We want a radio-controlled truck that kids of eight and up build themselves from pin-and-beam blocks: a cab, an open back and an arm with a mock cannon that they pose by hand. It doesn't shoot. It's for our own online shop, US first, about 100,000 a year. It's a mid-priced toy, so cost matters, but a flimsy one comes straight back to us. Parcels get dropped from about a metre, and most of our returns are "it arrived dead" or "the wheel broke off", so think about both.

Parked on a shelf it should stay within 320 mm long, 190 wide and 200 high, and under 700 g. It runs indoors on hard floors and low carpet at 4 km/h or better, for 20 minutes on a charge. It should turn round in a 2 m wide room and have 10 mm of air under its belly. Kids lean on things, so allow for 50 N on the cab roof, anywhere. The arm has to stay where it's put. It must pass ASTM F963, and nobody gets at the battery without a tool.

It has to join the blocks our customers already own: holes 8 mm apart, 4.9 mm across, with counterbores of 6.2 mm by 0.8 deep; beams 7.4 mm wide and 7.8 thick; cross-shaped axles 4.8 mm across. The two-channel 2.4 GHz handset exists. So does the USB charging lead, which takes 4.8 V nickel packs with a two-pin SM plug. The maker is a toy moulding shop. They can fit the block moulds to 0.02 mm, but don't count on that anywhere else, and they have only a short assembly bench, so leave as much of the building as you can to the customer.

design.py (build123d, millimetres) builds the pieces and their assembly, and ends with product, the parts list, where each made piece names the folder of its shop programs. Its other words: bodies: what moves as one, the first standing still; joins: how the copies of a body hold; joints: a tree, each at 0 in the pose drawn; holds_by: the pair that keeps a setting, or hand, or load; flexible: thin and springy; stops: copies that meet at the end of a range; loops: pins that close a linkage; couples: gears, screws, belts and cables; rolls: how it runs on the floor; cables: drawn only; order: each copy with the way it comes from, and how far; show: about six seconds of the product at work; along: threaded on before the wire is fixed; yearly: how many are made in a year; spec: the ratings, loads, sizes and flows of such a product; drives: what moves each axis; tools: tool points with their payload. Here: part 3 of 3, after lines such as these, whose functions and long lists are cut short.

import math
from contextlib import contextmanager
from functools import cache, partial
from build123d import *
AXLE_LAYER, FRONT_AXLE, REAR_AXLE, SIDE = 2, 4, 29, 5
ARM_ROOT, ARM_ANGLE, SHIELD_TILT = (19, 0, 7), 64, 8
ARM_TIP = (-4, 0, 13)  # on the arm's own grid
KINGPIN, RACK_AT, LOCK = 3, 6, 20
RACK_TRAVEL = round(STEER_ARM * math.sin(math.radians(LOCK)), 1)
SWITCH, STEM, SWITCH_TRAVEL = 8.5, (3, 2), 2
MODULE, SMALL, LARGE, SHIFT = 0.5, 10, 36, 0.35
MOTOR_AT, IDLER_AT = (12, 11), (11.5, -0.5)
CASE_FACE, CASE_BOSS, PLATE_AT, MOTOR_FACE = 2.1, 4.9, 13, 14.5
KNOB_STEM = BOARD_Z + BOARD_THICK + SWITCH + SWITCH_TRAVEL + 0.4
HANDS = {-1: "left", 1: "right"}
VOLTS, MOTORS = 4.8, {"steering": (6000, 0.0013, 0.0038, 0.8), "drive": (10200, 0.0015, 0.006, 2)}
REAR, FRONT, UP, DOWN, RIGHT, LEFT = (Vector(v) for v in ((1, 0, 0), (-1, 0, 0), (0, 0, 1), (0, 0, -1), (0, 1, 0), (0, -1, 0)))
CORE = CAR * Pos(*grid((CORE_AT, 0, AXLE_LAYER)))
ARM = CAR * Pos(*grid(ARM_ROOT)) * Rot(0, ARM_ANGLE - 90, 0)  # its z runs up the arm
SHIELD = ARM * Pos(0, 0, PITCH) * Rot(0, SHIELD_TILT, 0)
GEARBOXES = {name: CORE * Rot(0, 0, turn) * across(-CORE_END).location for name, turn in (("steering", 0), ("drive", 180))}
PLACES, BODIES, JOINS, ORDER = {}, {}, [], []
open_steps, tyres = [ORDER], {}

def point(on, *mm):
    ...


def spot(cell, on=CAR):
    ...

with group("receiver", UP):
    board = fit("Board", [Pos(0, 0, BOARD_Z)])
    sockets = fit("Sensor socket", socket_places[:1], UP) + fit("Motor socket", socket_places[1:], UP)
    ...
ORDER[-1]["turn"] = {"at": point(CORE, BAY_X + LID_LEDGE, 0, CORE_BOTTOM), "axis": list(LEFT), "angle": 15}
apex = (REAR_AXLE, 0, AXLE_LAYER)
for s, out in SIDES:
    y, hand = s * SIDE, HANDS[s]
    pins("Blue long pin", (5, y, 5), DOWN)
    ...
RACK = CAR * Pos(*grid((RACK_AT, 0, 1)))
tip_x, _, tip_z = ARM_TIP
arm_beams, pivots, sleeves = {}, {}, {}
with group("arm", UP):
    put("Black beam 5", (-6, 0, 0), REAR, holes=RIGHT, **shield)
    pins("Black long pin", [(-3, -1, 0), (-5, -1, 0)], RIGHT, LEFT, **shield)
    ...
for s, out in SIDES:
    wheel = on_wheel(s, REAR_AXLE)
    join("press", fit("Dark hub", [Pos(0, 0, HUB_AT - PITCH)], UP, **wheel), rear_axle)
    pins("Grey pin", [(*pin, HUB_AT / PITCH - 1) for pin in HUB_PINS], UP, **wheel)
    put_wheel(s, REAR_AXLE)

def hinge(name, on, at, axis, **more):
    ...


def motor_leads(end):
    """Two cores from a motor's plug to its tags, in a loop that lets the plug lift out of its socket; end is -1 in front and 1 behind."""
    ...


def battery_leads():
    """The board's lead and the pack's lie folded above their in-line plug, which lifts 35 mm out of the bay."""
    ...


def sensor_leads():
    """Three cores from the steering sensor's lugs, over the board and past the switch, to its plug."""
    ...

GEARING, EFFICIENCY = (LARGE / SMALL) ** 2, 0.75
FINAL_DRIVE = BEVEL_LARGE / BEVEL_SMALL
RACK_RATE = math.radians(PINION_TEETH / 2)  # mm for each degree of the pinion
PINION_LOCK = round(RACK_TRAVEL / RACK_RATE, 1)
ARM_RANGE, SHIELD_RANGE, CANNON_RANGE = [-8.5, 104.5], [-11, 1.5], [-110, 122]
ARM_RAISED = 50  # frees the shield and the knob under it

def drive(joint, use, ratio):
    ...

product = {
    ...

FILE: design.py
    "joints": [
        hinge("rear axle", "chassis", spot(apex), LEFT),
        hinge("drive shaft", "chassis", spot((24, 0, AXLE_LAYER)), REAR),
        hinge("steering shaft", "chassis", spot((7, 0, AXLE_LAYER)), REAR, range=[-PINION_LOCK, PINION_LOCK]),
        *[hinge(f"{use} {part}", "chassis", point(box, *at, PLATE_AT), REAR) for use, box in GEARBOXES.items() for part, at in (("idler", IDLER_AT), ("rotor", MOTOR_AT))],
        {"name": "rack", "type": "slide", "on": "chassis", "moves": "rack", "at": point(RACK, 0, 0, 0), "axis": list(RIGHT), "range": [-RACK_TRAVEL, RACK_TRAVEL]},
        *[hinge(f"{hand} knuckle", "chassis", spot((KINGPIN, s * SIDE, AXLE_LAYER)), UP, range=[-LOCK, LOCK]) for s, hand in HANDS.items()],
        *[hinge(f"{hand} wheel", f"{hand} knuckle", spot((FRONT_AXLE, s * 7, AXLE_LAYER)), LEFT) for s, hand in HANDS.items()],
        hinge("arm", "chassis", spot(ARM_ROOT), RIGHT, range=ARM_RANGE, after={"shield": SHIELD_RANGE[1]}, holds_by=pivots[-1] + arm_beams[-1]),
        hinge("shield", "arm", point(SHIELD, 0, 0, 0), RIGHT, range=SHIELD_RANGE, after={"arm": ARM_RAISED}, holds_by=sleeves[-1] + arm_beams[-1]),
        hinge("cannon", "arm", spot(ARM_TIP, ARM), RIGHT, range=CANNON_RANGE, holds_by=trunnion + swivel),
        {"name": "knob", "type": "slide", "on": "chassis", "moves": "knob", "at": point(CORE, 0, 0, KNOB_STEM), "axis": list(DOWN),
         "range": [0, SWITCH_TRAVEL], "holds_by": switch + plunger},
    ],
    "stops": [{"joint": "rack", "at": end * RACK_TRAVEL, "between": ["Grey rack-1", "Grey rack guide-1"]} for end in (-1, 1)]
    + [{"joint": "arm", "at": at, "between": pair}
       for at, pair in zip(ARM_RANGE, (["Dark barrel-1", "Black beam 7-5"], ["Red left fin-1", "White straight connector-1"]))]
    + [{"joint": "shield", "at": at, "between": ["Red left shield fairing-1", "Red beam 11-1"]} for at in SHIELD_RANGE]
    + [{"joint": "cannon", "at": at, "between": ["Black drum-1", "Red double bent beam-3"]} for at in CANNON_RANGE]
    + [{"joint": "knob", "at": at, "between": plunger + switch} for at in (0, SWITCH_TRAVEL)],
    "loops": [{"between": ["rack", f"{hand} knuckle"], "type": "slot", "at": spot((RACK_AT, s * SIDE, 1.25)), "axis": list(UP), "along": list(REAR)} for s, hand in HANDS.items()],
    "couples": [
        {"follows": "drive shaft", "drive": "rear axle", "ratio": -FINAL_DRIVE, "between": ["Dark bevel pinion-1", "Dark bevel wheel-1"]},
        {"follows": "rack", "drive": "steering shaft", "ratio": RACK_RATE, "between": ["Grey rack-1", "Dark steering pinion-1"]},
        *[{"follows": f"{use} {part}", "drive": f"{use} {driver}", "ratio": -LARGE / SMALL, "between": [f"{small}-{k}", f"{large}-{k}"]}
          for k, use in enumerate(GEARBOXES, 1)
          for part, driver, small, large in (("idler", "shaft", "White compound gear", "Orange output gear"), ("rotor", "idler", "White motor pinion", "White compound gear"))],
    ],
    "rolls": {"along": list(FRONT), "driven_by": "rear axle",
              "wheels": [["rear axle" if x == REAR_AXLE else f"{HANDS[s]} wheel", *tyre] for (s, x), tyre in tyres.items()]},
    "drives": [drive("rear axle", "drive", GEARING * FINAL_DRIVE), drive("steering shaft", "steering", GEARING)],
    "tools": [{"on": "Dark barrel-1", "at": spot((tip_x - 6.5, 0, tip_z), ARM), "payload_kg": 0}],
    # Supply rails and what hangs on them:
    #   4.8 V, 2.8 A with both motors stalled: battery pack -> in-line plug, 3 A -> two cores -> pads J1 -> resettable fuse F1
    #     -> Q9 (blocks a reversed pack) -> Q10 -> two bridges; the main switch SW1, the only stop, turns Q9 and Q10 on and carries no motor current
    #   3.3 V, 40 mA: regulator U1 -> radio U2, controller U3, lamp D2 (link), steering sensor; lamp D1 (power) hangs on 4.8 V
    #   pack voltage: divider behind Q10 -> analogue input of U3, which stops both motors at 4.0 V
    #   steering motor, 0.8 A stalled: bridge Q1, Q2, Q5, Q6, 4 A -> socket J2 -> two cores
    #   steering sensor: three cores -> socket J4 -> analogue input of U3, which stops the motor at the set angle, or after a second if it is blocked
    #   drive motor, 2 A stalled: bridge Q3, Q4, Q7, Q8, over 10 A -> socket J3 -> two cores; U3 brakes it (both inputs high) before it reverses
    "cables": battery_leads() + motor_leads(-1) + motor_leads(1) + sensor_leads(),
    "order": ORDER,
    "show": [
        {"move": {"arm": ARM_RAISED, "cannon": -30}, "seconds": 1},
        {"move": {"knob": SWITCH_TRAVEL, "cannon": 30}, "seconds": 0.5},
        {"move": {"arm": 0, "cannon": 0}, "seconds": 0.9},
        {"move": {"rear axle": 360}, "seconds": 1.2},
        {"move": {"steering shaft": PINION_LOCK}, "seconds": 0.4},
        {"move": {"steering shaft": -PINION_LOCK}, "seconds": 0.7},
        {"move": {"steering shaft": 0}, "seconds": 0.4},
        {"move": {"rear axle": 0}, "seconds": 1.2},
    ],
    "spec": {"grams": 600, "size": [290, 164, 173], "volts": VOLTS, "run_hours": 0.33,
             # at its rated torque, the steering motor turns both tyres against their scrub on the spot (N mm)
             "work": [{"drive": "steering shaft", "by": "motor", "out": "left knuckle", "travel": 2 * LOCK, "newtons": 30,
                       "rated": round(1000 * MOTORS["steering"][1] * GEARING * EFFICIENCY, 1)}]},
}
